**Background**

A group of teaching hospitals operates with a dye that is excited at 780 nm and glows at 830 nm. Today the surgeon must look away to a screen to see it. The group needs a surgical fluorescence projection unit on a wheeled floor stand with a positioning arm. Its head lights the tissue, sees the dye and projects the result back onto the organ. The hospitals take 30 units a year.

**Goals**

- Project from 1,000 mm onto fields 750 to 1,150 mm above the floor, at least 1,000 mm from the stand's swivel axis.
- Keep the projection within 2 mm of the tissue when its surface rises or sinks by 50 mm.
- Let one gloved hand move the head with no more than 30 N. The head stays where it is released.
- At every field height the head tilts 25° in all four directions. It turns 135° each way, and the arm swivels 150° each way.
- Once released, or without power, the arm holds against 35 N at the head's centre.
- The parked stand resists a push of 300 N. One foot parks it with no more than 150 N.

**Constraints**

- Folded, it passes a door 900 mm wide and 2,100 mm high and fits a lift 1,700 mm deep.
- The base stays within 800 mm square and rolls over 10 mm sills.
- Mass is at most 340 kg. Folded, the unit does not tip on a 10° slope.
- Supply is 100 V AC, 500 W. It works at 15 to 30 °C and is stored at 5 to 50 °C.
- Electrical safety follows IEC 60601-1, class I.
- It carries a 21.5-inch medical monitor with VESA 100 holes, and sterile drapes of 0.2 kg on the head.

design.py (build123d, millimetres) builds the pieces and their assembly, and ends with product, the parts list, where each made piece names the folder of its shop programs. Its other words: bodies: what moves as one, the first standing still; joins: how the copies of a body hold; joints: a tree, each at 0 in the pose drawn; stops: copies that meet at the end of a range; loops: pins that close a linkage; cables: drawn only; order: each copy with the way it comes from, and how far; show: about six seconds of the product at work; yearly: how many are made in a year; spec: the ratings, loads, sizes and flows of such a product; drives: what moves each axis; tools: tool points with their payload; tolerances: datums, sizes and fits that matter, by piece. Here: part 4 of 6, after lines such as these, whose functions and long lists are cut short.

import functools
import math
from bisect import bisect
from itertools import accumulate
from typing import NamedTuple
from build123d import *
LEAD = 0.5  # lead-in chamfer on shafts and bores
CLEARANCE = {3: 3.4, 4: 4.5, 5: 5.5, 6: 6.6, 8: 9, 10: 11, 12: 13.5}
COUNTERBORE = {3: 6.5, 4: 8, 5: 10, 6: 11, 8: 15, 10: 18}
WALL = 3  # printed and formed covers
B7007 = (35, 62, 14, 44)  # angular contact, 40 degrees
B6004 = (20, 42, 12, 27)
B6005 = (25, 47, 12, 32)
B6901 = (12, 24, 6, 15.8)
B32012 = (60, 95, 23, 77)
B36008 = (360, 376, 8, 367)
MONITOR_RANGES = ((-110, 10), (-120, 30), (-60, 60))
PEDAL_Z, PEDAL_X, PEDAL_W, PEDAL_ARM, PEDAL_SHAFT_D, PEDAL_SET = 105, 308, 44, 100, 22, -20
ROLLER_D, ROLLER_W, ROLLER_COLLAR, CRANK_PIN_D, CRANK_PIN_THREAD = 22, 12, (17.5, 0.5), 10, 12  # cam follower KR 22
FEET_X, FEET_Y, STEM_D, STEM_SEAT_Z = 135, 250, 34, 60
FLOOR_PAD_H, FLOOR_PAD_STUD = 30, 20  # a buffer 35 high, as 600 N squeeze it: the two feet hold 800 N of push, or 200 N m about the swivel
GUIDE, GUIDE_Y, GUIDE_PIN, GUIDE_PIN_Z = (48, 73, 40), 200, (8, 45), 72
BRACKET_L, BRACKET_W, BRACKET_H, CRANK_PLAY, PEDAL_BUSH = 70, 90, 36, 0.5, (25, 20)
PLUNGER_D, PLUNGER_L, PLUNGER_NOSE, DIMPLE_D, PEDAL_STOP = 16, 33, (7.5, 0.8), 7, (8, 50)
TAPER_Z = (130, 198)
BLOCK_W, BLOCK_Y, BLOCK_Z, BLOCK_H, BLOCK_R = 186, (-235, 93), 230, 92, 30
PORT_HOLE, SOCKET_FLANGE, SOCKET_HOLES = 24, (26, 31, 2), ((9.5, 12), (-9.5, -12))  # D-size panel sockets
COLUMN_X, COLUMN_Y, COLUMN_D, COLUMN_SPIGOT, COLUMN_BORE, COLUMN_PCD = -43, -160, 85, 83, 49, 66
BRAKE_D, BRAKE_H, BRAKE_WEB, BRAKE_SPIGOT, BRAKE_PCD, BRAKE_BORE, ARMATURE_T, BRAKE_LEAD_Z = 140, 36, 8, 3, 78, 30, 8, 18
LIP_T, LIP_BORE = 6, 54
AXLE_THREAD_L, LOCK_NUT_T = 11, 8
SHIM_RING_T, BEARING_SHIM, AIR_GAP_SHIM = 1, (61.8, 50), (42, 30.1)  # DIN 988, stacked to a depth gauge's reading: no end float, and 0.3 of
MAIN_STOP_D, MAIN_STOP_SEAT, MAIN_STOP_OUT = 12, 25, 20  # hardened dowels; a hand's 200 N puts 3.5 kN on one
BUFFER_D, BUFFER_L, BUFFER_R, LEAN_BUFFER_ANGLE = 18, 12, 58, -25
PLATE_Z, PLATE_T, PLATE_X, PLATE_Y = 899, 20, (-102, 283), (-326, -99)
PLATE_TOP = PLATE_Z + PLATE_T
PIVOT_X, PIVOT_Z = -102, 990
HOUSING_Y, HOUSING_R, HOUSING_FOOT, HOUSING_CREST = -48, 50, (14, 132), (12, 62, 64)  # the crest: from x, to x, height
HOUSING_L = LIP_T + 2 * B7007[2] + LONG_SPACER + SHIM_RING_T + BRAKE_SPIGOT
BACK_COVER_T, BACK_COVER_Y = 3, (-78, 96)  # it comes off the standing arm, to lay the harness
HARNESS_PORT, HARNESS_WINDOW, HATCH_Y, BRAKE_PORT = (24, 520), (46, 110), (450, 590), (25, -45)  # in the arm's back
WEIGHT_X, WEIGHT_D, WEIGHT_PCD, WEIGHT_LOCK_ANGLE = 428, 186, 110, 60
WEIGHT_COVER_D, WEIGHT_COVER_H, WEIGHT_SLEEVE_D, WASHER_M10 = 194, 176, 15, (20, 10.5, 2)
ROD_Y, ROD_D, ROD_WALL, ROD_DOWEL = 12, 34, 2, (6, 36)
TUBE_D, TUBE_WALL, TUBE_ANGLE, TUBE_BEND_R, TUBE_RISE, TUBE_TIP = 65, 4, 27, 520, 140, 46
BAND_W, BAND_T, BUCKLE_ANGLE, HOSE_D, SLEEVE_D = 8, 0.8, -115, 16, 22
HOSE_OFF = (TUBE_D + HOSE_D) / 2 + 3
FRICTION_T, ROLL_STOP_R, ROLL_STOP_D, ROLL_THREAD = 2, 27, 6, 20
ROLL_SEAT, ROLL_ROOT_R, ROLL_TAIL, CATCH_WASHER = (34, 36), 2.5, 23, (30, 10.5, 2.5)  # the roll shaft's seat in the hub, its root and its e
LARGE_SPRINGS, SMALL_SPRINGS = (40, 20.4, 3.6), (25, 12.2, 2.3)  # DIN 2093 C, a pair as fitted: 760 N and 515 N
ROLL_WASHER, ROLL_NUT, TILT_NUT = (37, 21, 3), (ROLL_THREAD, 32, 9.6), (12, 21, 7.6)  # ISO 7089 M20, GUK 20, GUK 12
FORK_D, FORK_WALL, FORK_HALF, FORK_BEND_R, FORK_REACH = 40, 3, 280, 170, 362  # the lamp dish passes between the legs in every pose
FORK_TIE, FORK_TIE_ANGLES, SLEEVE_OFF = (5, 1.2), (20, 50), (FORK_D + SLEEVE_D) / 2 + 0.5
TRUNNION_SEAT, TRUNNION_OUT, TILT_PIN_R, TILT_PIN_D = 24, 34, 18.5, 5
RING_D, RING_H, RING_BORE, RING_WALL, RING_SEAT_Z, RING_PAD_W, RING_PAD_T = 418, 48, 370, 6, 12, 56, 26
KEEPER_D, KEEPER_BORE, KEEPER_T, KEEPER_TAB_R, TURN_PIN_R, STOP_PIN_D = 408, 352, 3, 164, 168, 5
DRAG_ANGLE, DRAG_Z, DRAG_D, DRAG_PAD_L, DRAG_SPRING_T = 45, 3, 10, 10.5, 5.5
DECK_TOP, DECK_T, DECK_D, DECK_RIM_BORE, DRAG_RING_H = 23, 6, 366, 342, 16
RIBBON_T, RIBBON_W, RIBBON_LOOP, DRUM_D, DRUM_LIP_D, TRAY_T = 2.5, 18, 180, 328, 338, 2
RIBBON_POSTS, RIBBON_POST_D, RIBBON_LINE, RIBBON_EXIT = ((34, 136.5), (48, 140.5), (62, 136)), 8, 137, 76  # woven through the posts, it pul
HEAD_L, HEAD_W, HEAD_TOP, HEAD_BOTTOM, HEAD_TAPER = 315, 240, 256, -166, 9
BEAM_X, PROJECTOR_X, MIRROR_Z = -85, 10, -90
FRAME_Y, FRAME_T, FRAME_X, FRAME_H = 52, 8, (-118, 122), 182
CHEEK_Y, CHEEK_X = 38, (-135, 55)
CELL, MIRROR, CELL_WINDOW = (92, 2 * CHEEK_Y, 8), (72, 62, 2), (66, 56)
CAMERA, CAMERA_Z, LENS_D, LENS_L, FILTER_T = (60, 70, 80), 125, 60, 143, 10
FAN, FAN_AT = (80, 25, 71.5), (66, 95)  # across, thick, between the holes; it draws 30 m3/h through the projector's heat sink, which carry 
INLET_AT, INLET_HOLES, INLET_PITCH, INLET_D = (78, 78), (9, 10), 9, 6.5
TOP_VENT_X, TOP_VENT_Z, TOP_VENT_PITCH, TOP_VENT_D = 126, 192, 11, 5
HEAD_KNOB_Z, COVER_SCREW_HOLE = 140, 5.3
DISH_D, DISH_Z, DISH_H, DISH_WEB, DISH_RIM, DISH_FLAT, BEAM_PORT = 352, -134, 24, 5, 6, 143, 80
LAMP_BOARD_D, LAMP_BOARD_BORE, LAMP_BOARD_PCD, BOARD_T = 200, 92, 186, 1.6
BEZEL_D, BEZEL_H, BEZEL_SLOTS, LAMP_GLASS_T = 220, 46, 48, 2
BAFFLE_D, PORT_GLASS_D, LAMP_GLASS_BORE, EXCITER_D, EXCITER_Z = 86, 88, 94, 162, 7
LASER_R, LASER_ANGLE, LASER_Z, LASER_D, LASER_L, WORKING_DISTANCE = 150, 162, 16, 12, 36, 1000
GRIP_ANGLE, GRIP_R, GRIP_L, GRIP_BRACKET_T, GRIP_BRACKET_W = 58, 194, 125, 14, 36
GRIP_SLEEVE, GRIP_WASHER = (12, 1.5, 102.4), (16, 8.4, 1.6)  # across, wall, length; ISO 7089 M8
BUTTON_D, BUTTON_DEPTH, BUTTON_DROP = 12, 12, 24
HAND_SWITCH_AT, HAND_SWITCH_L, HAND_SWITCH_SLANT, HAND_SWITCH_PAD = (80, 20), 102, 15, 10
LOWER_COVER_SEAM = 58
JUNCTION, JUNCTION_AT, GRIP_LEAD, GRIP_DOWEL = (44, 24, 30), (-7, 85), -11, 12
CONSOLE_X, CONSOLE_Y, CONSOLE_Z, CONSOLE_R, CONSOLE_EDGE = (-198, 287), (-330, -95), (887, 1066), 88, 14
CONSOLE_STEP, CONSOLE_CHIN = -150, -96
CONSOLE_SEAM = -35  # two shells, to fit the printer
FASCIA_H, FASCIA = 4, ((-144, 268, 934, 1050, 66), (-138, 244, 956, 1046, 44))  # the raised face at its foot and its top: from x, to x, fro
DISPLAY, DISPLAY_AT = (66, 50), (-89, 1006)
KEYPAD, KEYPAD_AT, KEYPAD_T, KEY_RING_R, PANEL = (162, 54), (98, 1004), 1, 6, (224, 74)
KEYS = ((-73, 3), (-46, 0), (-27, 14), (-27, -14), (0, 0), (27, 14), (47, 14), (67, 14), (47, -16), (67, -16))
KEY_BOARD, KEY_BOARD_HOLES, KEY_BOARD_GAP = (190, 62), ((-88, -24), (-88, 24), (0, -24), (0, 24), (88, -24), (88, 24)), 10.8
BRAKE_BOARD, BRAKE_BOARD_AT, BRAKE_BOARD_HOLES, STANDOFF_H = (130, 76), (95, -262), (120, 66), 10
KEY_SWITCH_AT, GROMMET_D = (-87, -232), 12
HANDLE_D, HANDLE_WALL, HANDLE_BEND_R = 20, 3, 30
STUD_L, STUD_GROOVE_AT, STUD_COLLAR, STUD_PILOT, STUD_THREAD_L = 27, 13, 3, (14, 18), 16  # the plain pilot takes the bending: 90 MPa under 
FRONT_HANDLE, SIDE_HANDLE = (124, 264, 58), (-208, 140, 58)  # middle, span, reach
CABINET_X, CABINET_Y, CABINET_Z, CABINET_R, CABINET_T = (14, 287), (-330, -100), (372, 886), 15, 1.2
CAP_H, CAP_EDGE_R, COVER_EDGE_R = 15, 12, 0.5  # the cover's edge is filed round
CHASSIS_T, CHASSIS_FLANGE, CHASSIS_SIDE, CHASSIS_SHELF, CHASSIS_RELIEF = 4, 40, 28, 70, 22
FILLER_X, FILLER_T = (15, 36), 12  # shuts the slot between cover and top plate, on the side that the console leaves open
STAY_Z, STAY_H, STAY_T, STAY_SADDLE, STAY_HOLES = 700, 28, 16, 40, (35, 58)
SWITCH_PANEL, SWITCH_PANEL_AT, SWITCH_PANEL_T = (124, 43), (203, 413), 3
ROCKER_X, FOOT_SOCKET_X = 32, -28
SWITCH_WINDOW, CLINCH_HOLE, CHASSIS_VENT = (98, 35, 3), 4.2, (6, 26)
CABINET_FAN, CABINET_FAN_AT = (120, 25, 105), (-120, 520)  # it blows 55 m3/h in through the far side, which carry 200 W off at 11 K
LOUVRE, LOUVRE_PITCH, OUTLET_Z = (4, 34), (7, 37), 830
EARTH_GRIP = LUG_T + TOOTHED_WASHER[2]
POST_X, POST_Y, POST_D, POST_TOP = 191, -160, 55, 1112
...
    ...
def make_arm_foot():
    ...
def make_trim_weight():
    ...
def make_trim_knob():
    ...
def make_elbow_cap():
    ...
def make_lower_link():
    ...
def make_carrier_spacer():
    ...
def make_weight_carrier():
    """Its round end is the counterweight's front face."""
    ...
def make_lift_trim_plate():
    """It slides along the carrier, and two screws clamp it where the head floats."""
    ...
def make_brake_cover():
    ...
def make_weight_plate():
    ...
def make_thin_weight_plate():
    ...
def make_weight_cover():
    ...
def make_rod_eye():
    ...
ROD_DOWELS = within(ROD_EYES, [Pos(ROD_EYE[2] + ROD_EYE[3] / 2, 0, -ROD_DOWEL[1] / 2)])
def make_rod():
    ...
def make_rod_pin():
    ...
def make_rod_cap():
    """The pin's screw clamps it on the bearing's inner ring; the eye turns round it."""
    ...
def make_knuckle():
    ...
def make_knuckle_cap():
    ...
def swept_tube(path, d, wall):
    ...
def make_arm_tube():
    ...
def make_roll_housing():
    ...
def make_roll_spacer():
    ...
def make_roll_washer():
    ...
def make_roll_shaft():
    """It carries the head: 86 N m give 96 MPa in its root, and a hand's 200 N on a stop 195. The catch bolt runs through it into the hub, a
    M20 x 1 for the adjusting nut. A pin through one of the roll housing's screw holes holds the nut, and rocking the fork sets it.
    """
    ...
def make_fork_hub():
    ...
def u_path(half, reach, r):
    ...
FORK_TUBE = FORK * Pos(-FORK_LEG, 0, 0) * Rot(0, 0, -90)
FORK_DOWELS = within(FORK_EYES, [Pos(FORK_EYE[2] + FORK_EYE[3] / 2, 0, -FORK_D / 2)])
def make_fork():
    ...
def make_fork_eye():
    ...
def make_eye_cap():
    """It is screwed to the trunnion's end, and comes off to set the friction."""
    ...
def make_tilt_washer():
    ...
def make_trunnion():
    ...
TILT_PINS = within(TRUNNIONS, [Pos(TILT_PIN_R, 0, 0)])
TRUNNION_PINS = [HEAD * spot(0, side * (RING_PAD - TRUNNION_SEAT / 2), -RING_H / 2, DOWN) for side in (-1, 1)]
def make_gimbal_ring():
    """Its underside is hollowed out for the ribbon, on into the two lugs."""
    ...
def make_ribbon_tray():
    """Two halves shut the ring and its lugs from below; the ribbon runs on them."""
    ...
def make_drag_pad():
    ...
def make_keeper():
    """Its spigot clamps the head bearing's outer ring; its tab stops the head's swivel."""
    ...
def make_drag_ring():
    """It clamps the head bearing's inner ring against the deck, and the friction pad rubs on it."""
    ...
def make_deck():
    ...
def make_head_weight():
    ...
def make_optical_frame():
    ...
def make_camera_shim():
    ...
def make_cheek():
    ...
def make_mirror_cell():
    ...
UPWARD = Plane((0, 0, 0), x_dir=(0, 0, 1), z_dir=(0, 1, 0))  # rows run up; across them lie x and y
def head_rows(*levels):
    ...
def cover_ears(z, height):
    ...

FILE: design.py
def make_upper_cover():
    rows, ends = head_rows((DECK_TOP, 0), (130, 4), (HEAD_TOP, HEAD_TAPER)), dict(end=(28, "flat"), draft=0, at=UPWARD)
    with BuildPart() as cover:
        add(body(rows, **ends))
        cover_ears(DECK_TOP, 4)
        add(body(rows, WALL, **ends), mode=Mode.SUBTRACT)
        with BuildPart():  # a duct leads the fan's air out at the back
            with BuildSketch(Plane.XZ.offset(-FRAME_Y - FRAME_T - FAN[1] - WALL)):
                with Locations(FAN_AT):
                    RectangleRounded(FAN[0] + 4, FAN[0] + 4, 6)
                    RectangleRounded(FAN[0], FAN[0], 4, mode=Mode.SUBTRACT)
            extrude(amount=-HEAD_W / 4)
            add(body(rows, WALL / 2, **ends), mode=Mode.INTERSECT)
        with BuildSketch(Plane.XZ):
            with Locations(FAN_AT), GridLocations(9, 0, 8, 1):
                SlotOverall(FAN[0] - 6, 6, rotation=90)
        extrude(amount=-HEAD_W, mode=Mode.SUBTRACT)
        with BuildSketch(Plane.XZ):
            with Locations(INLET_AT), GridLocations(INLET_PITCH, INLET_PITCH, *INLET_HOLES):
                Circle(INLET_D / 2)
            with Locations((-TOP_VENT_X, TOP_VENT_Z), (TOP_VENT_X, TOP_VENT_Z)), GridLocations(TOP_VENT_PITCH, TOP_VENT_PITCH, 2, 2):
                Circle(TOP_VENT_D / 2)
        extrude(amount=HEAD_W, mode=Mode.SUBTRACT)
        drill(raised(seen_from(HEAD, [HEAD_KNOB]), 40), 10, 38)
        drill(seen_from(HEAD, HEAD_COVER_SCREWS.places), COVER_SCREW_HOLE, 4)
    return cover.part


def ribbon_drum():
    """The ribbon leaves it through a gap, and is woven between three posts, which take its pull."""
    floor, r = -RING_H / 2, DRUM_D / 2
    with BuildPart() as drum:
        revolve(half_section([(DRUM_LIP_D, floor), (DRUM_D, floor + RIBBON_W + 1)], start=floor - TRAY_T, lead=0))
        with BuildSketch(Plane.XY.offset(floor)) as hollows:
            Circle(r - WALL)
            Rectangle(DRUM_D, HEAD_W + 2, mode=Mode.SUBTRACT)
            fillet([v for v in hollows.vertices() if abs(v.X) > 1], 4)
            with Locations(*RIBBON_POSTS):
                Circle(RIBBON_POST_D / 2, mode=Mode.SUBTRACT)
            with Locations((12, r)):
                Rectangle(24, 16)
        extrude(amount=RIBBON_W + 1, mode=Mode.SUBTRACT)
    return drum.part


def make_lower_cover():
    top = DECK_TOP - DECK_T
    rows, ends = head_rows((HEAD_BOTTOM, 0), (-60, 0), (top, 0)), dict(start=(58, "flat"), draft=0, at=UPWARD)
    step = (Align.MAX, Align.CENTER, Align.MAX)
    with BuildPart() as cover:
        add(body(rows, **ends))
        with BuildPart(mode=Mode.SUBTRACT):  # the seam in front of the round end
            with Locations((LOWER_COVER_SEAM, 0, 0)):
                Box(1.5, HEAD_L, 2 * HEAD_L)
            add(body(rows, 0.8, **ends), mode=Mode.SUBTRACT)
        cover_ears(top, -10)
        add(ribbon_drum())
        with Locations((BEAM_X + DISH_FLAT + 1, 0, DISH_Z + 0.5)):
            Box(HEAD_L, HEAD_L, 60, align=step, mode=Mode.SUBTRACT)
        with BuildPart(mode=Mode.SUBTRACT):
            add(body(rows, WALL, **ends))
            with Locations((BEAM_X + DISH_FLAT + 1 + WALL, 0, DISH_Z + 0.5 + WALL)):
                Box(HEAD_L, HEAD_L, 60, align=step, mode=Mode.SUBTRACT)
            with Locations((0, 0, HEAD_BOTTOM + HAND_SWITCH_PAD)):  # a thick floor carries the hand switch
                Box(HEAD_L, HEAD_L, HAND_SWITCH_PAD, align=HANGING, mode=Mode.SUBTRACT)
        with Locations((sum(CHEEK_X) / 2, 0, DISH_Z)):
            Box(CHEEK_X[1] - CHEEK_X[0] + 2, 2 * (CHEEK_Y + FRAME_T + 5), 10, mode=Mode.SUBTRACT)
        with Locations((RIBBON_EXIT, HEAD_W / 2, -RING_H / 2)):
            Box(3 * RIBBON_T, 30, RIBBON_W + 2, align=ON_BASE, mode=Mode.SUBTRACT)
        drill([spot(BEAM_X + polar(GRIP_R, GRIP_ANGLE)[0] + GRIP_LEAD, side * (HEAD_W / 2 + 5), DISH_Z + 14, (0, side, 0)) for side in (-1, 1)], 7, 20)
        inserts_for(HEAD_COVER_SCREWS, HEAD)
        clear_for(HAND_SWITCH_SCREWS, HEAD)
        drill([HEAD.inverse() * HAND_SWITCH * Pos(0, 0, 1)], 7, HAND_SWITCH_PAD + 2)
    return cover.part


LAMP_LEAD = (108, 0)  # where the lamp's cable passes the dish


def make_lamp_dish():
    """It is the emitters' heat sink too. Z points down the beam."""
    with BuildPart() as dish:
        with BuildSketch() as outline:
            Circle(DISH_D / 2)
            split(bisect_by=Plane.YZ.offset(DISH_FLAT), keep=Keep.BOTTOM)
            fillet(outline.vertices().group_by(Axis.X)[-1], 20)
        extrude(amount=DISH_H)
        fillet(bottom_edges(dish), 5)
        with BuildSketch(Plane.XY.offset(DISH_WEB)) as hollow:
            Circle(DISH_D / 2 - DISH_RIM)
            split(bisect_by=Plane.YZ.offset(DISH_FLAT - DISH_RIM), keep=Keep.BOTTOM)
            for side in (1, -1):
                with Locations(Rot(0, 0, side * GRIP_ANGLE) * Pos(DISH_D / 2, 0)):
                    SlotOverall(92, 26, mode=Mode.SUBTRACT)
            fillet([v for v in hollow.vertices() if v.X > 0 and abs(math.hypot(v.X, v.Y) - DISH_D / 2 + DISH_RIM) < 0.01], 11)
        extrude(amount=DISH_H, mode=Mode.SUBTRACT)
        drill([Pos(0, 0, DISH_WEB)], BEAM_PORT, DISH_WEB)
        drill([Pos(*LAMP_LEAD, DISH_WEB)], 12, DISH_WEB)
        clear_for(DISH_SCREWS, DISH)
        for screws in (LAMP_BOARD_SCREWS, BEZEL_SCREWS, LASER_SCREWS):
            thread_for(screws, DISH, through=DISH_WEB)
        thread_for(GRIP_BRACKET_SCREWS, DISH)
    return dish.part


def make_lamp_board():
    with BuildPart() as board:
        add(make_ring(LAMP_BOARD_D, LAMP_BOARD_BORE, BOARD_T))
        drill(seen_from(LAMP, LAMP_BOARD_SCREWS.places), 3.2, BOARD_T)
    return board.part


LAMP_GLASS_D = BEZEL_D - 22


def make_lamp_bezel():
    """Its inner tube keeps the emitters' light out of the beam and carries the port's window; three spokes hold the tube and the excitation filter."""
    bore, cup, spoke_z = BEAM_PORT / 2, PORT_GLASS_D / 2 + 0.3, EXCITER_Z + LAMP_GLASS_T
    r, ledge = BEZEL_D / 2, BEZEL_H - LAMP_GLASS_T - 1
    with BuildPart() as bezel:
        with BuildSketch(Plane.XZ) as wall:
            Polygon((r - WALL, 0), (r, 0), (r, BEZEL_H), (LAMP_GLASS_D / 2 + 0.3, BEZEL_H), (LAMP_GLASS_D / 2 + 0.3, ledge), (r - 17, ledge), (r - 17, ledge - 2), (r - WALL, ledge - 5), align=None)
            fillet(wall.vertices().group_by(Axis.Y)[-1].sort_by(Axis.X)[-1], 6)
            Polygon((bore, 0), (BAFFLE_D / 2, 0), (BAFFLE_D / 2, spoke_z), (cup + 2, spoke_z), (cup + 2, spoke_z + 2), (BAFFLE_D / 2, spoke_z + 4), (BAFFLE_D / 2, ledge - 6), (cup + 6, ledge - 2), (cup + 6, ledge),
                    (LAMP_GLASS_BORE / 2 - 0.3, ledge), (LAMP_GLASS_BORE / 2 - 0.3, BEZEL_H), (cup, BEZEL_H), (cup, ledge), (bore, ledge), align=None)
        revolve()
        with Locations((0, 0, 26)), PolarLocations(r, BEZEL_SLOTS):
            Box(10, 6, 16, mode=Mode.SUBTRACT)
        with Locations((0, 0, spoke_z)), PolarLocations(bore + 1, len(BEZEL_SCREWS.places), 60):
            Box(r - bore - 2, WALL, 8, align=(Align.MIN, Align.CENTER, Align.MIN))
        with BuildSketch():
            with PolarLocations(r + 5, len(BEZEL_SCREWS.places), 60):
                RectangleRounded(13, 12, 2)
        extrude(amount=WALL)
        clear_for(BEZEL_SCREWS, LAMP)
        with Locations((LAMP_LEAD[0], 0, 0)):
            Box(16, 14, 16, align=ON_BASE, mode=Mode.SUBTRACT)
        with PolarLocations(r, 2, LASER_ANGLE, 360 - 2 * LASER_ANGLE, endpoint=True):
            Box(16, 6, 12, align=ON_BASE, mode=Mode.SUBTRACT)
    return bezel.part


def make_lamp_glass():
    return make_ring(LAMP_GLASS_D, LAMP_GLASS_BORE, LAMP_GLASS_T)


def make_laser_holder():
    with BuildPart() as holder:
        with BuildSketch():
            SlotOverall(48, 14, rotation=90)
        extrude(amount=WALL)
        Cylinder(13, 20, align=ON_BASE)
        with Locations(LASER_AIM):
            Cylinder(13, LASER_L + 2, align=ON_BASE)
        drill([LASER_AIM * Pos(0, 0, LASER_L + 2)], LASER_D + 0.3, LASER_L + 2)
        drill([LASER_AIM], 6, 10)
        drill([spot(-14, 0, 9, LEFT)], 6, 17)
        clear_for(LASER_SCREWS, LASER_HOLDERS[0], some=slice(2))
    return holder.part


def make_grip_bracket():
    hump = 18
    with BuildPart() as bracket:
        with BuildSketch(Plane.XY.offset(-hump)):
            with Locations(((142 + GRIP_R) / 2, 0)):
                SlotCenterToCenter(GRIP_R - 142, GRIP_BRACKET_W)
        extrude(amount=hump + GRIP_BRACKET_T)
        drill([WORLD], DISH_D + 1, hump)
        clear_for(GRIP_BRACKET_SCREWS, GRIP_BRACKETS[0], sunk=5.5, some=slice(2))
        thread_for(GRIP_SCREWS, GRIP_BRACKETS[0], some=slice(1))
        drill([bracket_at.inverse() * grip * Pos(GRIP_LEAD, 0, 0) for bracket_at, grip in zip(GRIP_BRACKETS, GRIPS)], 4.5, hump + GRIP_BRACKET_T)
        ream([bracket_at.inverse() * grip * Pos(GRIP_DOWEL, 0, 0) for bracket_at, grip in zip(GRIP_BRACKETS, GRIPS)], STOP_PIN_D, 10)
    return bracket.part


def make_grip():
    """Z runs down from the bracket; the fingers lie toward +X."""
    rows = [(0, -19, 19, -16, 16, 2.4), (22, -23, 23, -17, 17, 2.6), (70, -23, 24, -18, 18, 2.6), (GRIP_L, -20, 22, -16, 16, 2.4)]
    with BuildPart() as grip:
        add(body(rows, end=(12, "flat"), draft=0, at=UPWARD))
        with Locations(*[Pos(31, 0, z) * SIDEWAYS for z in (36, 57, 78, 99)]):
            Cylinder(13, 50, mode=Mode.SUBTRACT)
        drill([Pos(0, 0, GRIP_L)], GRIP_WASHER[0] + 1, GRIP_L - GRIP_SLEEVE[2])
        drill([Pos(0, 0, GRIP_L)], GRIP_SLEEVE[0] + 0.5, GRIP_L)
        drill([GRIP_BUTTON * Pos(0, 0, 5)], BUTTON_D + 3, 5)
        drill([GRIP_BUTTON], BUTTON_D + 0.3, BUTTON_DEPTH + 2)
        drill([spot(GRIP_LEAD, 0, 0, DOWN)], 5, BUTTON_DROP)
        drill([spot(GRIP_DOWEL, 0, 0, DOWN)], STOP_PIN_D + 0.4, 11)
    return grip.part


def make_grip_sleeve():
    """It takes the bolt's force off the nylon."""
    d, wall, length = GRIP_SLEEVE
    return make_ring(d, d - 2 * wall, length)


def make_hand_switch():
    slant = math.tan(math.radians(HAND_SWITCH_SLANT))
    rows = [(z, z * slant - half, z * slant + half, -17, 17, 3.5) for z, half in ((0, 13), (30, 15), (70, 18), (HAND_SWITCH_L, 17))]
    with BuildPart() as switch:
        add(body(rows, end=(11, "flat"), draft=0, at=UPWARD))
        inserts_for(HAND_SWITCH_SCREWS, HAND_SWITCH)
        drill([HAND_BUTTON * Pos(0, 0, 1)], BUTTON_D + 0.3, 25)
        drill([Rot(0, HAND_SWITCH_SLANT, 0) * Pos(0, 0, 72)], 5, 76)
    return switch.part


# ---- Console

@functools.cache
def console_body(inset):
    """The console's skin, or the room inside it: a block with a round shoulder, and the stepped round end over the lean brake."""
    (x0, x1), (y0, y1), (z0, z1) = CONSOLE_X, CONSOLE_Y, CONSOLE_Z
    with BuildSketch(Plane.XZ) as side:
        Polygon((CONSOLE_CHIN, z0), (x1, z0), (x1, z1), (x0, z1), (x0, z0 + 68), align=None)
        fillet(side.vertices().group_by(Axis.Y)[-1].sort_by(Axis.X)[-1], CONSOLE_R)
        fillet(side.vertices().group_by(Axis.Y)[-1].sort_by(Axis.X)[0], 66)
        fillet(side.vertices().group_by(Axis.X)[0].sort_by(Axis.Y)[0], 60)
        if inset:
            offset(amount=-inset, kind=Kind.INTERSECTION)
    with BuildPart() as console:
        for front, edge, left in ((y0, CONSOLE_EDGE, CONSOLE_STEP + inset), (y0 + 12, 24, x0)):
            with BuildPart() as slab:
                extrude(side.sketch.moved(Pos(0, y1 - inset, 0)), y1 - front - 2 * inset, dir=FRONT)
                face = slab.faces().sort_by(Axis.Y)[0]
                fillet([e for e in face.edges() if e.center().Z > z0 + inset + 1], edge - inset)
                fillet([e for e in slab.faces().sort_by(Axis.Y)[-1].edges() if e.center().Z > z0 + inset + 1], CONSOLE_EDGE - inset)
                split(bisect_by=Plane.YZ.offset(CONSOLE_STEP + inset), keep=Keep.TOP if left > x0 else Keep.BOTTOM)
        for (left, right, low, high, r), y in zip(FASCIA, (y0, y0 - FASCIA_H)):
            with BuildSketch(Plane.XZ.offset(-y - inset)) as face:
                with Locations((left + inset / 2, low + inset / 2)):
                    Rectangle(right - left - inset, high - low - inset, align=Align.MIN)
                fillet(face.vertices().sort_by(lambda v: -v.X - v.Y)[1:], 10)
                fillet(face.vertices().sort_by(lambda v: -v.X - v.Y)[0], r)
        loft(ruled=True)
    return console.part


def console_shell(keep):
    """One of the two shells: open below, and notched behind for the pivot housing."""
    with BuildPart() as shell:
        add(console_body(0))
        add(console_body(WALL), mode=Mode.SUBTRACT)
        with BuildSketch(Plane.XY.offset(CONSOLE_Z[0])):
            with Locations((sum(PLATE_X) / 2, sum(PLATE_Y) / 2)):
                RectangleRounded(PLATE_X[1] - PLATE_X[0] + 2, PLATE_Y[1] - PLATE_Y[0] + 2, CONSOLE_EDGE - WALL)
        extrude(amount=PLATE_TOP - CONSOLE_Z[0] + 1, mode=Mode.SUBTRACT)
        with BuildSketch(Plane(HOUSING)):
            add(housing_outline(2))
            with Locations((-2, CONSOLE_Z[0] - PIVOT_Z)):
                Rectangle(HOUSING_FOOT[1] + 14, 50, align=Align.MIN)
                Rectangle(CONSOLE_SEAM - PIVOT_X + 2, PIVOT_Z - CONSOLE_Z[0] + HOUSING_R + 2, align=Align.MIN)
            with Locations((HOUSING_CREST[0], 0)):
                Rectangle(CONSOLE_SEAM - PIVOT_X - HOUSING_CREST[0], HOUSING_CREST[2] + 2, align=Align.MIN)
        extrude(amount=HOUSING_L - 20, mode=Mode.SUBTRACT)
        split(bisect_by=Plane.YZ.offset(CONSOLE_SEAM + (0.2 if keep == Keep.TOP else -0.2)), keep=keep)
    return shell.part


def bosses_for(screws, d, height, some=slice(None)):
    with Locations(*raised(screws.places[some], -screws.grip)):
        Box(d, d, height, align=HANGING) if d > 15 else Cylinder(d / 2, height, align=HANGING)
    inserts_for(screws, WORLD, some)


def make_pivot_shell():
    with BuildPart() as shell:
        add(console_shell(Keep.BOTTOM))
        with Locations(DISPLAY_PLACE):
            Box(DISPLAY[0] + 0.6, DISPLAY[1] + 0.6, 2 * WALL + 2, mode=Mode.SUBTRACT)
        bosses_for(DISPLAY_SCREWS, 9, 6)
        bosses_for(CONSOLE_SCREWS, 22, 12, slice(2))
    return shell.part


def make_console_shell():
    with BuildPart() as shell:
        add(console_shell(Keep.TOP))
        with BuildSketch(Plane.XY.offset(CONSOLE_Z[1] - 1)):
            with Locations((POST_X - 32, POST_Y)):
                RectangleRounded(136, 84, 30)
        extrude(amount=11)
        fillet(top_edges(shell), 4)
        drill([Pos(POST_X, POST_Y, CONSOLE_Z[1] + 10)], POST_D + 1.5, 30)
        with BuildSketch(Plane(KEYPAD_PLACE)):
            with Locations((-10, 0)):
                RectangleRounded(*PANEL, 8)
        extrude(amount=-1, mode=Mode.SUBTRACT)
        drill([KEYPAD_PLACE * Pos(x, y, 0) for x, y in KEYS], 2 * KEY_RING_R + 2, WALL + 1)
        bosses_for(KEY_BOARD_SCREWS, 9, KEY_BOARD_GAP - 2)
        bosses_for(CONSOLE_SCREWS, 22, 12, slice(2, None))
        drill(raised(STUDS, 8), HANDLE_D + 1.5, 8)
        drill([GROMMET], GROMMET_D, WALL + 1)
    return shell.part


def make_keypad():
    """A sheet of pale nitrile rubber over the switches; the keys are ringed."""
    with BuildPart() as keypad:
        with BuildSketch():
            RectangleRounded(*KEYPAD, 3)
        extrude(amount=KEYPAD_T)
        with BuildSketch(Plane.XY.offset(KEYPAD_T)):
            with Locations(*KEYS):
                Circle(KEY_RING_R + 0.1)
                Circle(KEY_RING_R - 0.1, mode=Mode.SUBTRACT)
        extrude(amount=-0.3, mode=Mode.SUBTRACT)
    return keypad.part


def plain_board(size, holes):
    with BuildPart() as board:
        Box(*size, BOARD_T, align=ON_BASE)
        drill([Pos(x, y, BOARD_T) for x, y in holes], 3.2, BOARD_T)
    return board.part


def make_key_board():
    return plain_board(KEY_BOARD, KEY_BOARD_HOLES)


def make_brake_board():
    return plain_board(BRAKE_BOARD, [(p.position.X, p.position.Y) for p in corners_of(*BRAKE_BOARD_HOLES)])


def handle(size):
    _, span, reach = size
    with BuildPart() as bow:
        add(swept_tube(u_path(span / 2, reach, HANDLE_BEND_R), HANDLE_D, HANDLE_WALL))
        drill([spot(side * span / 2, STUD_GROOVE_AT, -HANDLE_D / 2, DOWN) for side in (-1, 1)], 5, HANDLE_WALL + 2)
    return bow.part


def make_front_handle():
    return handle(FRONT_HANDLE)


def make_side_handle():
    return handle(SIDE_HANDLE)


def make_handle_stud():
    d, groove, end, (pilot, deep) = HANDLE_D - 2 * HANDLE_WALL - 0.2, STUD_COLLAR + STUD_GROOVE_AT, STUD_COLLAR + STUD_L, STUD_PILOT
    with BuildPart() as stud:
        revolve(half_section([(10, -deep - 3), (7.6, -deep), (pilot - 0.04, 0), (HANDLE_D - 1, STUD_COLLAR), (d, groove - 2.6), (10, groove + 2.6), (d, end)], start=-deep - STUD_THREAD_L, lead=1))
        drill([spot(d / 2, 0, end - 6, RIGHT)], 4, d)
    return stud.part


# ---- Cabinet

def channel(width, depth, r, t):
    """A sheet bent to a U, open toward +Y; its outside corners have radius r."""
    with BuildSketch() as section_sketch:
        for inset, mode in ((0, Mode.ADD), (t, Mode.SUBTRACT)):
            with BuildSketch(mode=mode) as solid:
                with Locations((0, inset)):
                    Rectangle(width - 2 * inset, depth - inset, align=(Align.CENTER, Align.MIN))
                fillet(solid.vertices().group_by(Axis.Y)[0], r - inset)
    return section_sketch.sketch


CHASSIS_W = CABINET_W - 2 * CABINET_T
CHASSIS_VENTS = [(x, 868) for x in range(-84, 85, 14)]


def make_chassis():
    """Z points out of its inner face, Y up. The shelf is as wide as the cabinet; no opening is wider than 6."""
    t, low, high = CHASSIS_T, CABINET_FLOOR, PLATE_Z
    near, far, narrow = low + CHASSIS_RELIEF, CABINET_Z[1], CHASSIS_W - 2 * CHASSIS_RELIEF
    with BuildPart() as chassis:
        extrude(Pos(0.5 - CHASSIS_W / 2, (low + high) / 2, -t) * ALONG_X * channel(high - low, CHASSIS_SHELF, 2 * t, t), CHASSIS_W - 1, dir=RIGHT)
        with Locations((0, high, CHASSIS_FLANGE - t)):
            Box(CHASSIS_W, 20, CHASSIS_SHELF, align=ON_BASE, mode=Mode.SUBTRACT)
        for side, align in ((-1, Align.MAX), (1, Align.MIN)):
            with Locations((side * (CHASSIS_W / 2 - 2 * t), near - t, 0), (side * narrow / 2, far, 0)):
                Box(CHASSIS_RELIEF, high, 2 * CHASSIS_SHELF, align=(align, Align.MIN, Align.CENTER), mode=Mode.SUBTRACT)
        extrude(Pos(0, near, -t) * SIDEWAYS * channel(CHASSIS_W, CHASSIS_SIDE, 2 * t, t), far - near, dir=BACK)
        with BuildSketch():
            with Locations(*CHASSIS_VENTS):
                SlotOverall(*CHASSIS_VENT[::-1], rotation=90)
        extrude(amount=-t, mode=Mode.SUBTRACT)
        for screws in (CHASSIS_SCREWS, STAY_SCREWS, TRANSFORMER_SCREW, RACK_SCREWS, FUSE_BLOCK_SCREWS):
            clear_for(screws, RACK)
        for screws in (CABINET_SCREWS, CAP_SCREWS):
            thread_for(screws, RACK, through=t)
        stud_holes(RACK, slice(3, None))
    return chassis.part


def make_cabinet_filler():
    with BuildPart() as filler:
        with BuildSketch(Plane.XY.offset(PLATE_Z)):
            with Locations((FILLER_X[0], PLATE_Y[0])):
                RectangleRounded(FILLER_X[1] - FILLER_X[0], CABINET_Y[1] - PLATE_Y[0], 2, align=Align.MIN)
        extrude(amount=-FILLER_T)
        clear_for(FILLER_SCREWS, WORLD)
        drill(raised(CONSOLE_SCREWS.places[2:3], FILLER_T), COUNTERBORE[4] + 1, FILLER_T)
    return filler.part


def make_cabinet_stay():
    """It bolts the chassis to the column."""
    left, right, deep = COLUMN_X - STAY_SADDLE / 2, STAY_HOLES[1] + 12, -26
    with BuildPart() as stay:
        with BuildSketch(Plane.XY.offset(-STAY_H / 2)) as outline:
            Polygon((left, deep), (left + STAY_SADDLE, deep), (left + STAY_SADDLE, 0), (right, 0), (right, STAY_T), (left, STAY_T), align=None)
            fillet([v for v in outline.vertices() if v.Y == 0 and v.X < 0], 9)
            with Locations((COLUMN_X, COLUMN_Y - CABINET_Y[1])):
                Circle(COLUMN_D / 2, mode=Mode.SUBTRACT)
        extrude(amount=STAY_H)
        drill(seen_from(STAY, SADDLE_SCREWS.places), CLEARANCE[8], STAY_T - deep)
        thread_for(STAY_SCREWS, STAY, through=STAY_T)
    return stay.part


LOUVRES = [(CABINET_FAN_AT[0] + k * LOUVRE_PITCH[0], z + row * LOUVRE_PITCH[1]) for z, row, half in
           ((CABINET_FAN_AT[1], -1, 5), (CABINET_FAN_AT[1], 0, 7), (CABINET_FAN_AT[1], 1, 5), (OUTLET_Z, -0.5, 11), (OUTLET_Z, 0.5, 11)) for k in range(-half, half + 1)]

def make_cabinet_cover():
    with BuildPart() as cover:
        extrude(Pos(0, -CABINET_DEPTH, CABINET_FLOOR) * channel(CABINET_W, CABINET_DEPTH, CABINET_R, CABINET_T), CABINET_Z[1] - CABINET_FLOOR, dir=UP)
        fillet([e for e in top_edges(cover) + bottom_edges(cover) if abs(e.center().Y + CABINET_DEPTH) < 0.01], COVER_EDGE_R)
        with BuildSketch(Plane(CABINET.inverse() * SWITCH_PANEL_PLACE)):
            RectangleRounded(*SWITCH_WINDOW)
        extrude(amount=-CABINET_T, mode=Mode.SUBTRACT)
        with BuildSketch(Plane.YZ.offset(CABINET_W / 2)):
            with Locations(*LOUVRES):
                SlotOverall(*LOUVRE[::-1], rotation=90)
        extrude(amount=-CABINET_T, mode=Mode.SUBTRACT)
        for screws in (CABINET_SCREWS, CABINET_FAN_SCREWS):
            clear_for(screws, CABINET)
        drill(seen_from(CABINET, raised(SWITCH_PANEL_SCREWS.places, -SWITCH_PANEL_T)), CLINCH_HOLE, CABINET_T)
        stud_holes(CABINET, slice(1, 2))
    return cover.part


def make_cabinet_cap():
    """A closed metal floor under the mains parts."""
    with BuildPart() as cap:
        with BuildSketch(Plane.XY.offset(CABINET_Z[0])):
            with Locations((0, -CABINET_DEPTH / 2)):
                RectangleRounded(CABINET_W, CABINET_DEPTH, CABINET_R)
        extrude(amount=CAP_H)
        fillet(bottom_edges(cap), CAP_EDGE_R)
        clear_for(CAP_SCREWS, CABINET, sunk=CAP_H - WALL)
        thread_for(EARTH_SCREW, CABINET, some=slice(1, 2))
    return cap.part


def make_switch_panel():
    with BuildPart() as panel:
        with BuildSketch():
            RectangleRounded(*SWITCH_PANEL, 4)
            with Locations((ROCKER_X, 0)):
                Rectangle(22, 28, mode=Mode.SUBTRACT)
            with Locations((FOOT_SOCKET_X, 0)):
                Circle(PORT_HOLE / 2, mode=Mode.SUBTRACT)
        extrude(amount=SWITCH_PANEL_T)
        clear_for(SWITCH_PANEL_SCREWS, SWITCH_PANEL_PLACE)
        stud_holes(SWITCH_PANEL_PLACE, slice(2, 3))
        thread_for(SOCKET_SCREWS, SWITCH_PANEL_PLACE, through=SWITCH_PANEL_T, some=slice(6, 8))
    return panel.part


# ---- Monitor arm

MONITOR_STOPS = within(MONITOR_PIVOTS, [Pos(MONITOR_STOP_R, 0, -COLLAR_T)])


def pivot_eye(frame, k):
    """The bushed eye of a link, with the arc in which the stop pin runs."""
    face, (first, last) = frame.inverse() * MONITOR_PIVOTS[k], MONITOR_RANGES[k]
    top = face * Pos(0, 0, MONITOR_LINK_T)
    seat([top], PIN_HEAD_D + 1, MONITOR_RECESS)
    drill([top], BUSH_D, MONITOR_LINK_T)
    stop_slot(face * OVER, MONITOR_STOP_R, MONITOR_STOP_D, first, last, MONITOR_STOP_L - MONITOR_STOP_SEAT - COLLAR_T + 1)


def pivot_seat(frame, k, through=0):
    """What a pivot's pin and its stop pin stand in."""
    seat(seen_from(frame, raised(MONITOR_PIVOTS[k:k + 1], -COLLAR_T)), MONITOR_PIN_D, MONITOR_PIN_SEAT)
    thread_for(MONITOR_PIN_SCREWS, frame, through, slice(k, k + 1))
    ream(seen_from(frame, MONITOR_STOPS[k:k + 1]), MONITOR_STOP_D, MONITOR_STOP_SEAT)


def make_monitor_post():
    with BuildPart() as post:
        revolve(half_section([(POST_D, POST_TOP - PLATE_TOP)], lead=1))
        pivot_seat(POST, 0)
        thread_for(POST_SCREWS, POST)
    return post.part


def monitor_link(length):
    with BuildPart() as link:
        with BuildSketch():
            with Locations((length / 2, 0)):
                SlotCenterToCenter(length, POST_D)
        extrude(amount=MONITOR_LINK_T)
        fillet(top_edges(link) + bottom_edges(link), 2)
        with BuildSketch():
            with Locations((length / 2, 0)):
                SlotOverall(length - 70, POST_D - 14)
        extrude(amount=MONITOR_LINK_T - 7, mode=Mode.SUBTRACT)
    return link.part


def make_inner_link():
    with BuildPart() as link:
        add(monitor_link(MONITOR_LINKS[0]))
        pivot_eye(INNER_LINK, 0)
        pivot_seat(INNER_LINK, 1, MONITOR_LINK_T)
    return link.part


def make_outer_link():
    with BuildPart() as link:
        add(monitor_link(MONITOR_LINKS[1]))
        pivot_eye(OUTER_LINK, 1)
        pivot_eye(OUTER_LINK, 2)
    return link.part


def make_monitor_pin():
    with BuildPart() as pin:
        revolve(half_section([(MONITOR_PIN_D - 0.05, MONITOR_PIN_L - PIN_HEAD_T), (PIN_HEAD_D, MONITOR_PIN_L)], [(CLEARANCE[8], MONITOR_PIN_SCREWS.grip), (COUNTERBORE[8] - 1, MONITOR_PIN_L)]))
    return pin.part


def make_friction_collar():
    with BuildPart() as collar:
        add(make_ring(COLLAR_D, MONITOR_PIN_D + 0.3, COLLAR_T, LEAD))
        drill([Pos(MONITOR_STOP_R, 0, COLLAR_T)], MONITOR_STOP_D + 0.2, COLLAR_T)
    return collar.part


MOUNT_PORT = MOUNT * Pos(0, -MOUNT_T / 2, MOUNT_WINDOW_Z) * SIDEWAYS


def make_monitor_mount():
    """A box under the monitor, and the plate behind it."""
    box_h = MONITOR_Z - MONITOR[1] / 2 + 10
    with BuildPart() as mount:
        with BuildSketch(Plane.XZ.offset(MOUNT_T / 2)) as outline:
            Rectangle(MOUNT_W, MOUNT_H, align=(Align.CENTER, Align.MIN))
            fillet(outline.vertices(), 4)
        extrude(amount=-MOUNT_T)
        with Locations((0, FRAME_T - MOUNT_T / 2, box_h)):
            Box(MOUNT_W, MOUNT_T, MOUNT_H, align=(Align.CENTER, Align.MIN, Align.MIN), mode=Mode.SUBTRACT)
        with BuildSketch(Plane.XZ.offset(MOUNT_T / 2 - FRAME_T)):
            with Locations((0, box_h / 2 + 14)):
                RectangleRounded(MOUNT_W - 14, box_h - 42, 9)
        extrude(amount=-MOUNT_T, mode=Mode.SUBTRACT)
        with BuildSketch(Plane(MOUNT.inverse() * MOUNT_PORT)):
            RectangleRounded(*MOUNT_WINDOW, 9)
        extrude(amount=-FRAME_T, mode=Mode.SUBTRACT)
        clear_for(NECK_SCREWS, MOUNT)
        pivot_seat(MOUNT, 2)
    return mount.part


def make_monitor_neck():
    with BuildPart() as neck:
        Box(*NECK, align=ON_BASE)
        clear_for(NECK_SCREWS, NECK_AT)
    return neck.part


def make_vesa_plate():
    with BuildPart() as plate:
        with BuildSketch():
            RectangleRounded(*VESA_PLATE[:2], 8)
        extrude(amount=-VESA_PLATE[2])
        thread_for(NECK_SCREWS, SCREEN, through=VESA_PLATE[2])
        clear_for(VESA_SCREWS, SCREEN)
    return plate.part


def make_port_cap():
    with BuildPart() as cap:
        with BuildSketch():
            RectangleRounded(MOUNT_WINDOW[0] + 3, MOUNT_WINDOW[1] + 3, 4)
        extrude(amount=1.5)
        with BuildSketch():
            RectangleRounded(MOUNT_WINDOW[0] - 0.4, MOUNT_WINDOW[1] - 0.4, 9)
        extrude(amount=-5)
    return cap.part


# ---- Where the small parts stand

CRANK_ROLLER = CRANK_PIN * Pos(0, 0, 0.05 - ROLLER_COLLAR[1] - ROLLER_W)
TAPERS = [Pos(0, 0, z) for z in TAPER_Z]
PIVOT_BEARINGS = [barrel * Pos(0, 0, z) for barrel, spacer in zip(BARRELS, SPACERS) for z in (LIP_T, LIP_T + B7007[2] + spacer)]
ROD_BEARINGS = raised(ROD_EYES, -B6004[2] / 2)
ROLL_BEARINGS = [ROLL * Pos(0, 0, z) for z in (-LIP_T - B6005[2], ROLL_END)]
TILT_BEARINGS = raised(TRUNNIONS, FRICTION_T + LIP_T)
TURN_BEARING = HEAD * Pos(0, 0, RING_SEAT_Z)
ROLL_STACK = ROLL_BEARINGS[1] * OVER * Pos(0, 0, ROLL_WASHER[2])
TILT_STACKS = raised(TILT_BEARINGS, B6901[2])
GRIP_DOWELS = within(GRIPS, [Pos(GRIP_DOWEL, 0, -10)])
EARTH_LUGS = raised(EARTH_SCREW.places, -EARTH_GRIP) + [stud * Pos(0, 0, t) for stud, t in EARTH_STUDS]
BRAKE_GROMMET = UPRIGHT * spot(*BRAKE_PORT, -BACK_COVER_T, DOWN)
CLIPS = [link * Pos(x, POST_D / 2, MONITOR_LINK_T / 2) for link, x in ((INNER_LINK, 90), (INNER_LINK, 200), (OUTER_LINK, 80))]
INSERTED = {"Cover insert": HEAD_COVER_SCREWS, "Switch insert": HAND_SWITCH_SCREWS, "Console insert": CONSOLE_SCREWS, "Key board insert": KEY_BOARD_SCREWS, "Display insert": DISPLAY_SCREWS}
DOWELLED = {"Cell dowel": CELL_DOWELS, "Deck dowel": DECK_DOWELS, "Projector dowel": PROJECTOR_DOWELS, "Camera dowel": CAMERA_DOWELS}


def copies(piece, places):
    return [place * piece for place in places]


def screwed(screws):
    return copies(make_screw(screws.standard, screws.m, screws.length), screws.places)


def pinned(dowels):
    return copies(make_dowel(dowels.d, dowels.length), raised(dowels.places, -dowels.length))


def inserts(screws):
    return copies(make_insert(screws.m), raised(screws.places, -screws.grip))


if __name__ == "__main__":
    assembly = Compound(children=[
        make_base_casting(),  # Base casting-1
        make_base_cover(),  # Base cover-1
        *screwed(BASE_COVER_SCREWS),  # Base cover screw
        *copies(make_caster_stem(), CASTERS),  # Caster stem
        *copies(make_caster_fork(), CASTER_FORKS),  # Caster fork
        *copies(make_caster_wheel(), WHEELS),  # Caster wheel
        BRACKET * make_brake_bracket(),  # Floor brake bracket-1
        *screwed(BRACKET_SCREWS),  # Bracket screw
        *copies(make_ring(PEDAL_BUSH[0], PEDAL_SHAFT_D, PEDAL_BUSH[1], 0.3), raised(PEDAL_BUSHES, -PEDAL_BUSH[1])),  # Pedal bush
        PEDAL_SHAFT * make_pedal_shaft(),  # Pedal shaft-1
        CRANK * make_crank(),  # Crank-1
        CRANK_PIN * make_crank_pin(),  # Crank pin-1
        CRANK_ROLLER * make_ring(ROLLER_D, CRANK_PIN_D + 0.04, ROLLER_W - 0.1, 0.3),  # Crank roller-1
        PEDAL_STOP_AT * OVER * make_hard_dowel(*PEDAL_STOP),  # Pedal stop pin-1
        PEDAL * make_pedal(),  # Pedal-1
        *copies(make_dowel(6, 32), raised(PEDAL_PINS, -16)),  # Pedal pin
        *copies(make_plunger(), PLUNGERS),  # Spring plunger
        BRAKE_BEAM * make_brake_beam(),  # Floor brake beam-1
        *copies(make_brake_guide(), GUIDES),  # Floor brake guide
        *screwed(GUIDE_SCREWS),  # Guide screw
        *copies(make_hard_dowel(*GUIDE_PIN), raised(GUIDE_PINS, -(GUIDE[0] + GUIDE_PIN[1]) / 2)),  # Guide pin
        *copies(make_foot_stem(), STEMS),  # Foot stem
        *copies(make_dowel(GUIDE_PIN[0], STEM_D - 2), raised(STEM_PINS, 1 - STEM_D)),  # Stem pin
        *copies(make_floor_pad(), raised(STEMS, -FLOOR_PAD_H)),  # Floor pad
        make_spindle(),  # Spindle-1
        *screwed(SPINDLE_SCREWS),  # Spindle screw
        *copies(make_inner_ring(B32012), TAPERS),  # Swivel bearing cone
        *copies(make_outer_ring(B32012), TAPERS),  # Swivel bearing cup
        TAPERS[1] * Pos(0, 0, B32012[2]) * make_lock_nut(B32012[0], 80, 11),  # Spindle lock nut-1
        make_swivel_hub(),  # Swivel hub-1
        *screwed(HUB_SCREWS),  # Hub screw
        BLOCK * make_swivel_block(),  # Swivel block-1
        BLOCK * Pos(0, 0, BLOCK_H) * make_swivel_lid(),  # Swivel lid-1
        *screwed(LID_SCREWS),  # Lid screw
        EQUIPOTENTIAL * make_equipotential_pin(),  # Equipotential pin-1
        PORTS * make_port_plate(),  # Port plate-1
        *screwed(PORT_SCREWS),  # Port plate screw
        SOCKETS[0] * make_socket(12, 6),  # Mains inlet-1
        *copies(make_socket(9.6, 12), SOCKETS[1:]),  # Video socket
        *screwed(SOCKET_SCREWS),  # Socket screw
        *copies(make_hard_dowel(MAIN_STOP_D, MAIN_STOP_SEAT + MAIN_STOP_OUT), raised(MAIN_STOPS, -MAIN_STOP_SEAT)),  # Stop pin
        *copies(make_ring(BUFFER_D, MAIN_STOP_D + 0.06, BUFFER_L), raised(MAIN_STOPS[1:], MAIN_STOP_OUT - BUFFER_L)),  # Stop buffer
        *copies(make_brake_field(), BRAKES),  # Brake magnet
        *copies(make_brake_armature(), BRAKES),  # Brake armature
        *copies(make_ring(*AIR_GAP_SHIM, SHIM_RING_T), raised(BRAKES, BRAKE_WEB - SHIM_RING_T)),  # Air gap shim
        *copies(make_key(), within(BRAKES, [KEY_SEAT])),  # Brake key
        *screwed(BRAKE_SCREWS),  # Brake screw
        COLUMN * make_column(),  # Column-1
        *screwed(COLUMN_FOOT_SCREWS),  # Column foot screw
        *screwed(COLUMN_HEAD_SCREWS),  # Column head screw
        PLATE * make_top_plate(),  # Top plate-1
        HOUSING * make_pivot_housing(),  # Pivot housing-1
        *screwed(HOUSING_SCREWS),  # Housing screw
        *copies(make_dowel(6, 20), raised(HOUSING_DOWELS, -10)),  # Housing dowel
        *copies(make_inner_ring(B7007), PIVOT_BEARINGS),  # Pivot bearing inner
        *copies(make_outer_ring(B7007), PIVOT_BEARINGS),  # Pivot bearing outer
        PIVOT_BEARINGS[0] * Pos(0, 0, B7007[2]) * make_long_spacer(),  # Long spacer-1
        *copies(make_short_spacer(), raised(PIVOT_BEARINGS[2::2], B7007[2])),  # Short spacer
        PIVOT_BEARINGS[0] * Pos(0, 0, B7007[2]) * make_long_inner_spacer(),  # Long inner spacer-1
        *copies(make_short_inner_spacer(), raised(PIVOT_BEARINGS[2::2], B7007[2])),  # Short inner spacer
        *copies(make_ring(*BEARING_SHIM, SHIM_RING_T), BARREL_ENDS),  # Bearing shim
        *copies(make_lock_nut(B7007[0], 52, LOCK_NUT_T), BARREL_ENDS),  # Pivot lock nut
        LEAN_SHAFT * make_lean_shaft(),  # Lean shaft-1
        LOW_AXLE * make_lower_axle(),  # Lower axle-1
        ELBOW_AXLE * make_elbow_axle(),  # Elbow axle-1
        *screwed(AXLE_SCREWS),  # Axle screw
        UPRIGHT * make_upright_arm(),  # Upright arm-1
        UPRIGHT * make_back_cover(),  # Back cover-1
        UPRIGHT * make_harness_hatch(),  # Harness hatch-1
        HOSE_CLAMP_PLACE * make_hose_clamp(),  # Hose clamp-1
        *screwed(HOSE_CLAMP_SCREW),  # Hose clamp screw
        *copies(make_lock_pin(), LOCK_PINS),  # Lock pin
        UPRIGHT * make_foot_plate(),  # Foot plate-1
        *screwed(BACK_COVER_SCREWS),  # Back cover screw
        UPRIGHT * make_arm_foot(),  # Arm foot-1
        *screwed(FOOT_SCREWS),  # Arm foot screw
        TRIM * make_trim_weight(),  # Trim weight-1
        *screwed(TRIM_SCREWS),  # Trim weight screw
        TRIM_KNOB * make_trim_knob(),  # Trim lock knob-1
        ELBOW_CAP * make_elbow_cap(),  # Elbow cap-1
        *screwed(ELBOW_CAP_SCREW),  # Elbow cap screw
        LINK * make_lower_link(),  # Lower link-1
        BRAKE_COVER * make_brake_cover(),  # Brake cover-1
        *screwed(BRAKE_COVER_SCREWS),  # Brake cover screw
        CARRIER_SPACER_PLACE * make_carrier_spacer(),  # Carrier spacer-1
        CARRIER * make_weight_carrier(),  # Weight carrier-1
        *screwed(CARRIER_SCREWS),  # Carrier screw
        *copies(make_lift_trim_plate(), SLIDERS),  # Lift trim plate
        *copies(make_ring(*WASHER_M10), raised(SLIDER_SCREWS.places, -WASHER_M10[2])),  # Lift trim washer
        *screwed(SLIDER_SCREWS),  # Lift trim screw
        *copies(make_weight_plate(), WEIGHTS),  # Weight plate
        *copies(make_thin_weight_plate(), THIN_WEIGHTS),  # Thin weight plate
        *screwed(WEIGHT_BOLTS),  # Weight bolt
        *copies(make_nut(10, 16, 8.4), [place * Pos(0, 0, -WEIGHT_BOLTS.grip) * OVER for place in WEIGHT_BOLTS.places]),  # Weight nut
        WEIGHT_FACE * make_weight_cover(),  # Weight cover-1
        WEIGHT_FACE * WEIGHT_LOCK * OVER * make_ring(WEIGHT_SLEEVE_D, 8.4, (WEIGHT_COVER_D - WEIGHT_D) / 2),  # Weight cover sleeve-1
        WEIGHT_FACE * WEIGHT_LOCK * make_stud_knob(44, 20, 18, 3, 8, 16),  # Weight cover knob-1
        ROD * make_rod(),  # Rear rod-1
        *copies(make_rod_eye(), ROD_EYES),  # Rod eye
        *copies(make_dowel(*ROD_DOWEL), ROD_DOWELS),  # Rod dowel
        *copies(make_inner_ring(B6004), ROD_BEARINGS),  # Rod bearing inner
        *copies(make_outer_ring(B6004), ROD_BEARINGS),  # Rod bearing outer
        *copies(make_rod_pin(), ROD_PINS),  # Rod pin
        *screwed(ROD_SCREWS),  # Rod pin screw
        *copies(make_rod_cap(), raised(ROD_BEARINGS, B6004[2])),  # Rod cap
        KNUCKLE_AT * make_knuckle(),  # Knuckle-1
        KNUCKLE_CAP * make_knuckle_cap(),  # Knuckle cap-1
        *screwed(KNUCKLE_CAP_SCREWS),  # Knuckle cap screw
        TUBE * make_arm_tube(),  # Arm tube-1

        *copies(make_band(TUBE_D, HOSE_D + 2, HOSE_OFF, BAND_W, BAND_T), BANDS),  # Cable band
        ROLL * make_roll_housing(),  # Roll housing-1
        *screwed(ROLL_SCREWS),  # Roll housing screw
        *copies(make_inner_ring(B6005), ROLL_BEARINGS),  # Roll bearing inner
        *copies(make_outer_ring(B6005), ROLL_BEARINGS),  # Roll bearing outer
        ROLL_BEARINGS[1] * Pos(0, 0, B6005[2]) * make_roll_spacer(),  # Roll spacer-1
        ROLL * make_roll_washer(),  # Roll friction washer-1
        ROLL_BEARINGS[1] * OVER * make_ring(*ROLL_WASHER),  # Roll thrust washer-1
        *copies(make_disc_springs(*LARGE_SPRINGS), [ROLL_STACK * Pos(0, 0, k * LARGE_SPRINGS[2]) for k in range(2)]),  # Roll disc springs
        ROLL_STACK * Pos(0, 0, 2 * LARGE_SPRINGS[2]) * make_lock_nut(*ROLL_NUT),  # Roll adjusting nut-1
        FORK_HUB * make_roll_shaft(),  # Roll shaft-1
        CATCH_BOLT.places[0] * OVER * make_ring(*CATCH_WASHER),  # Catch washer-1
        *screwed(CATCH_BOLT),  # Catch bolt
        FORK_HUB * make_fork_hub(),  # Fork hub-1
        FORK_HUB * Pos(-ROLL_STOP_R, 0, -5) * make_hard_dowel(ROLL_STOP_D, 20),  # Roll stop pin-1
        FORK_TUBE * make_fork(),  # Fork-1
        *copies(make_band(FORK_D, SLEEVE_D, SLEEVE_OFF, *FORK_TIE), FORK_TIES),  # Fork tie
        *copies(make_fork_eye(), FORK_EYES),  # Fork eye
        *copies(make_dowel(5, 40), FORK_DOWELS),  # Fork dowel
        *copies(make_hard_dowel(TILT_PIN_D, 32), raised(TILT_PINS, -26)),  # Tilt stop pin
        *copies(make_inner_ring(B6901), TILT_BEARINGS),  # Tilt bearing inner
        *copies(make_outer_ring(B6901), TILT_BEARINGS),  # Tilt bearing outer
        *copies(make_trunnion(), TRUNNIONS),  # Trunnion
        *copies(make_dowel(4, 36), raised(TRUNNION_PINS, -36)),  # Trunnion pin
        *copies(make_tilt_washer(), TRUNNIONS),  # Tilt friction washer
        *copies(make_disc_springs(*SMALL_SPRINGS), TILT_STACKS + raised(TILT_STACKS, SMALL_SPRINGS[2])),  # Tilt disc springs
        *copies(make_lock_nut(*TILT_NUT), raised(TILT_STACKS, 2 * SMALL_SPRINGS[2])),  # Tilt adjusting nut
        *copies(make_eye_cap(), raised(TRUNNIONS, TRUNNION_OUT)),  # Eye cap
        *screwed(EYE_CAP_SCREWS),  # Eye cap screw
        HEAD * make_gimbal_ring(),  # Gimbal ring-1
        GLAND * make_gland(),  # Harness gland-1
        *copies(make_ribbon_tray(), TRAYS),  # Ribbon tray
        *screwed(TRAY_SCREWS),  # Tray screw
        KEEPER * make_keeper(),  # Keeper ring-1
        *screwed(KEEPER_SCREWS),  # Keeper screw
        DRAG * Pos(0, 0, (DECK_D - RING_D) / 2) * make_drag_pad(),  # Friction pad-1
        DRAG * Pos(0, 0, (DECK_D - RING_D) / 2 + DRAG_PAD_L) * make_disc_springs(DRAG_D, 4.2, DRAG_SPRING_T),  # Pad disc springs-1
        DRAG * make_set_screw(12, 10),  # Pad set screw-1
        TURN_BEARING * make_inner_ring(B36008),  # Head bearing inner-1
        TURN_BEARING * make_outer_ring(B36008),  # Head bearing outer-1
        HEAD * make_deck(),  # Deck-1
        HEAD * make_drag_ring(),  # Drag ring-1
        *screwed(DRAG_RING_SCREWS),  # Drag ring screw
        HEAD * Pos(-TURN_PIN_R, 0, DECK_TOP - DECK_T) * make_dowel(STOP_PIN_D, 10),  # Head stop pin-1
        HEAD_WEIGHT_PLACE * make_head_weight(),  # Head balance weight-1
        *screwed(HEAD_WEIGHT_SCREWS),  # Head weight screw
        *copies(make_cheek(), CHEEKS),  # Mirror cheek
        *screwed(CHEEK_SCREWS),  # Cheek screw
        *copies(make_mirror_cell(), CELLS),  # Mirror cell
        *screwed(CELL_SCREWS),  # Cell screw
        *pinned(CELL_DOWELS),  # Cell dowel
        *pinned(DECK_DOWELS),  # Deck dowel
        CELLS[0] * make_block(*MIRROR, 5),  # Half mirror-1
        CELLS[1] * make_block(*MIRROR, 5),  # Fold mirror-1
        FRAME * make_optical_frame(),  # Optical frame-1
        *screwed(FRAME_SCREWS),  # Frame screw
        HEAD * make_projector(),  # Projector-1
        *screwed(PROJECTOR_SCREWS),  # Projector screw
        *pinned(PROJECTOR_DOWELS),  # Projector dowel
        SHIM * make_camera_shim(),  # Camera shim-1
        CAMERA_AT * make_camera(),  # Camera-1
        *screwed(CAMERA_SCREWS),  # Camera screw
        *pinned(CAMERA_DOWELS),  # Camera dowel
        CAMERA_AT * make_lens(),  # Lens-1
        CAMERA_AT * Pos(0, 0, -LENS_L) * make_filter(),  # Band cut filter-1
        FAN_PLACE * make_fan(*FAN),  # Fan-1
        *screwed(FAN_SCREWS),  # Fan screw
        JUNCTION_PLACE * make_junction_box(),  # Head terminal box-1
        *screwed(JUNCTION_SCREWS),  # Terminal box screw
        HEAD * make_upper_cover(),  # Upper head cover-1
        HEAD * make_lower_cover(),  # Lower head cover-1
        *screwed(HEAD_COVER_SCREWS),  # Head cover screw
        *inserts(HEAD_COVER_SCREWS),  # Cover insert
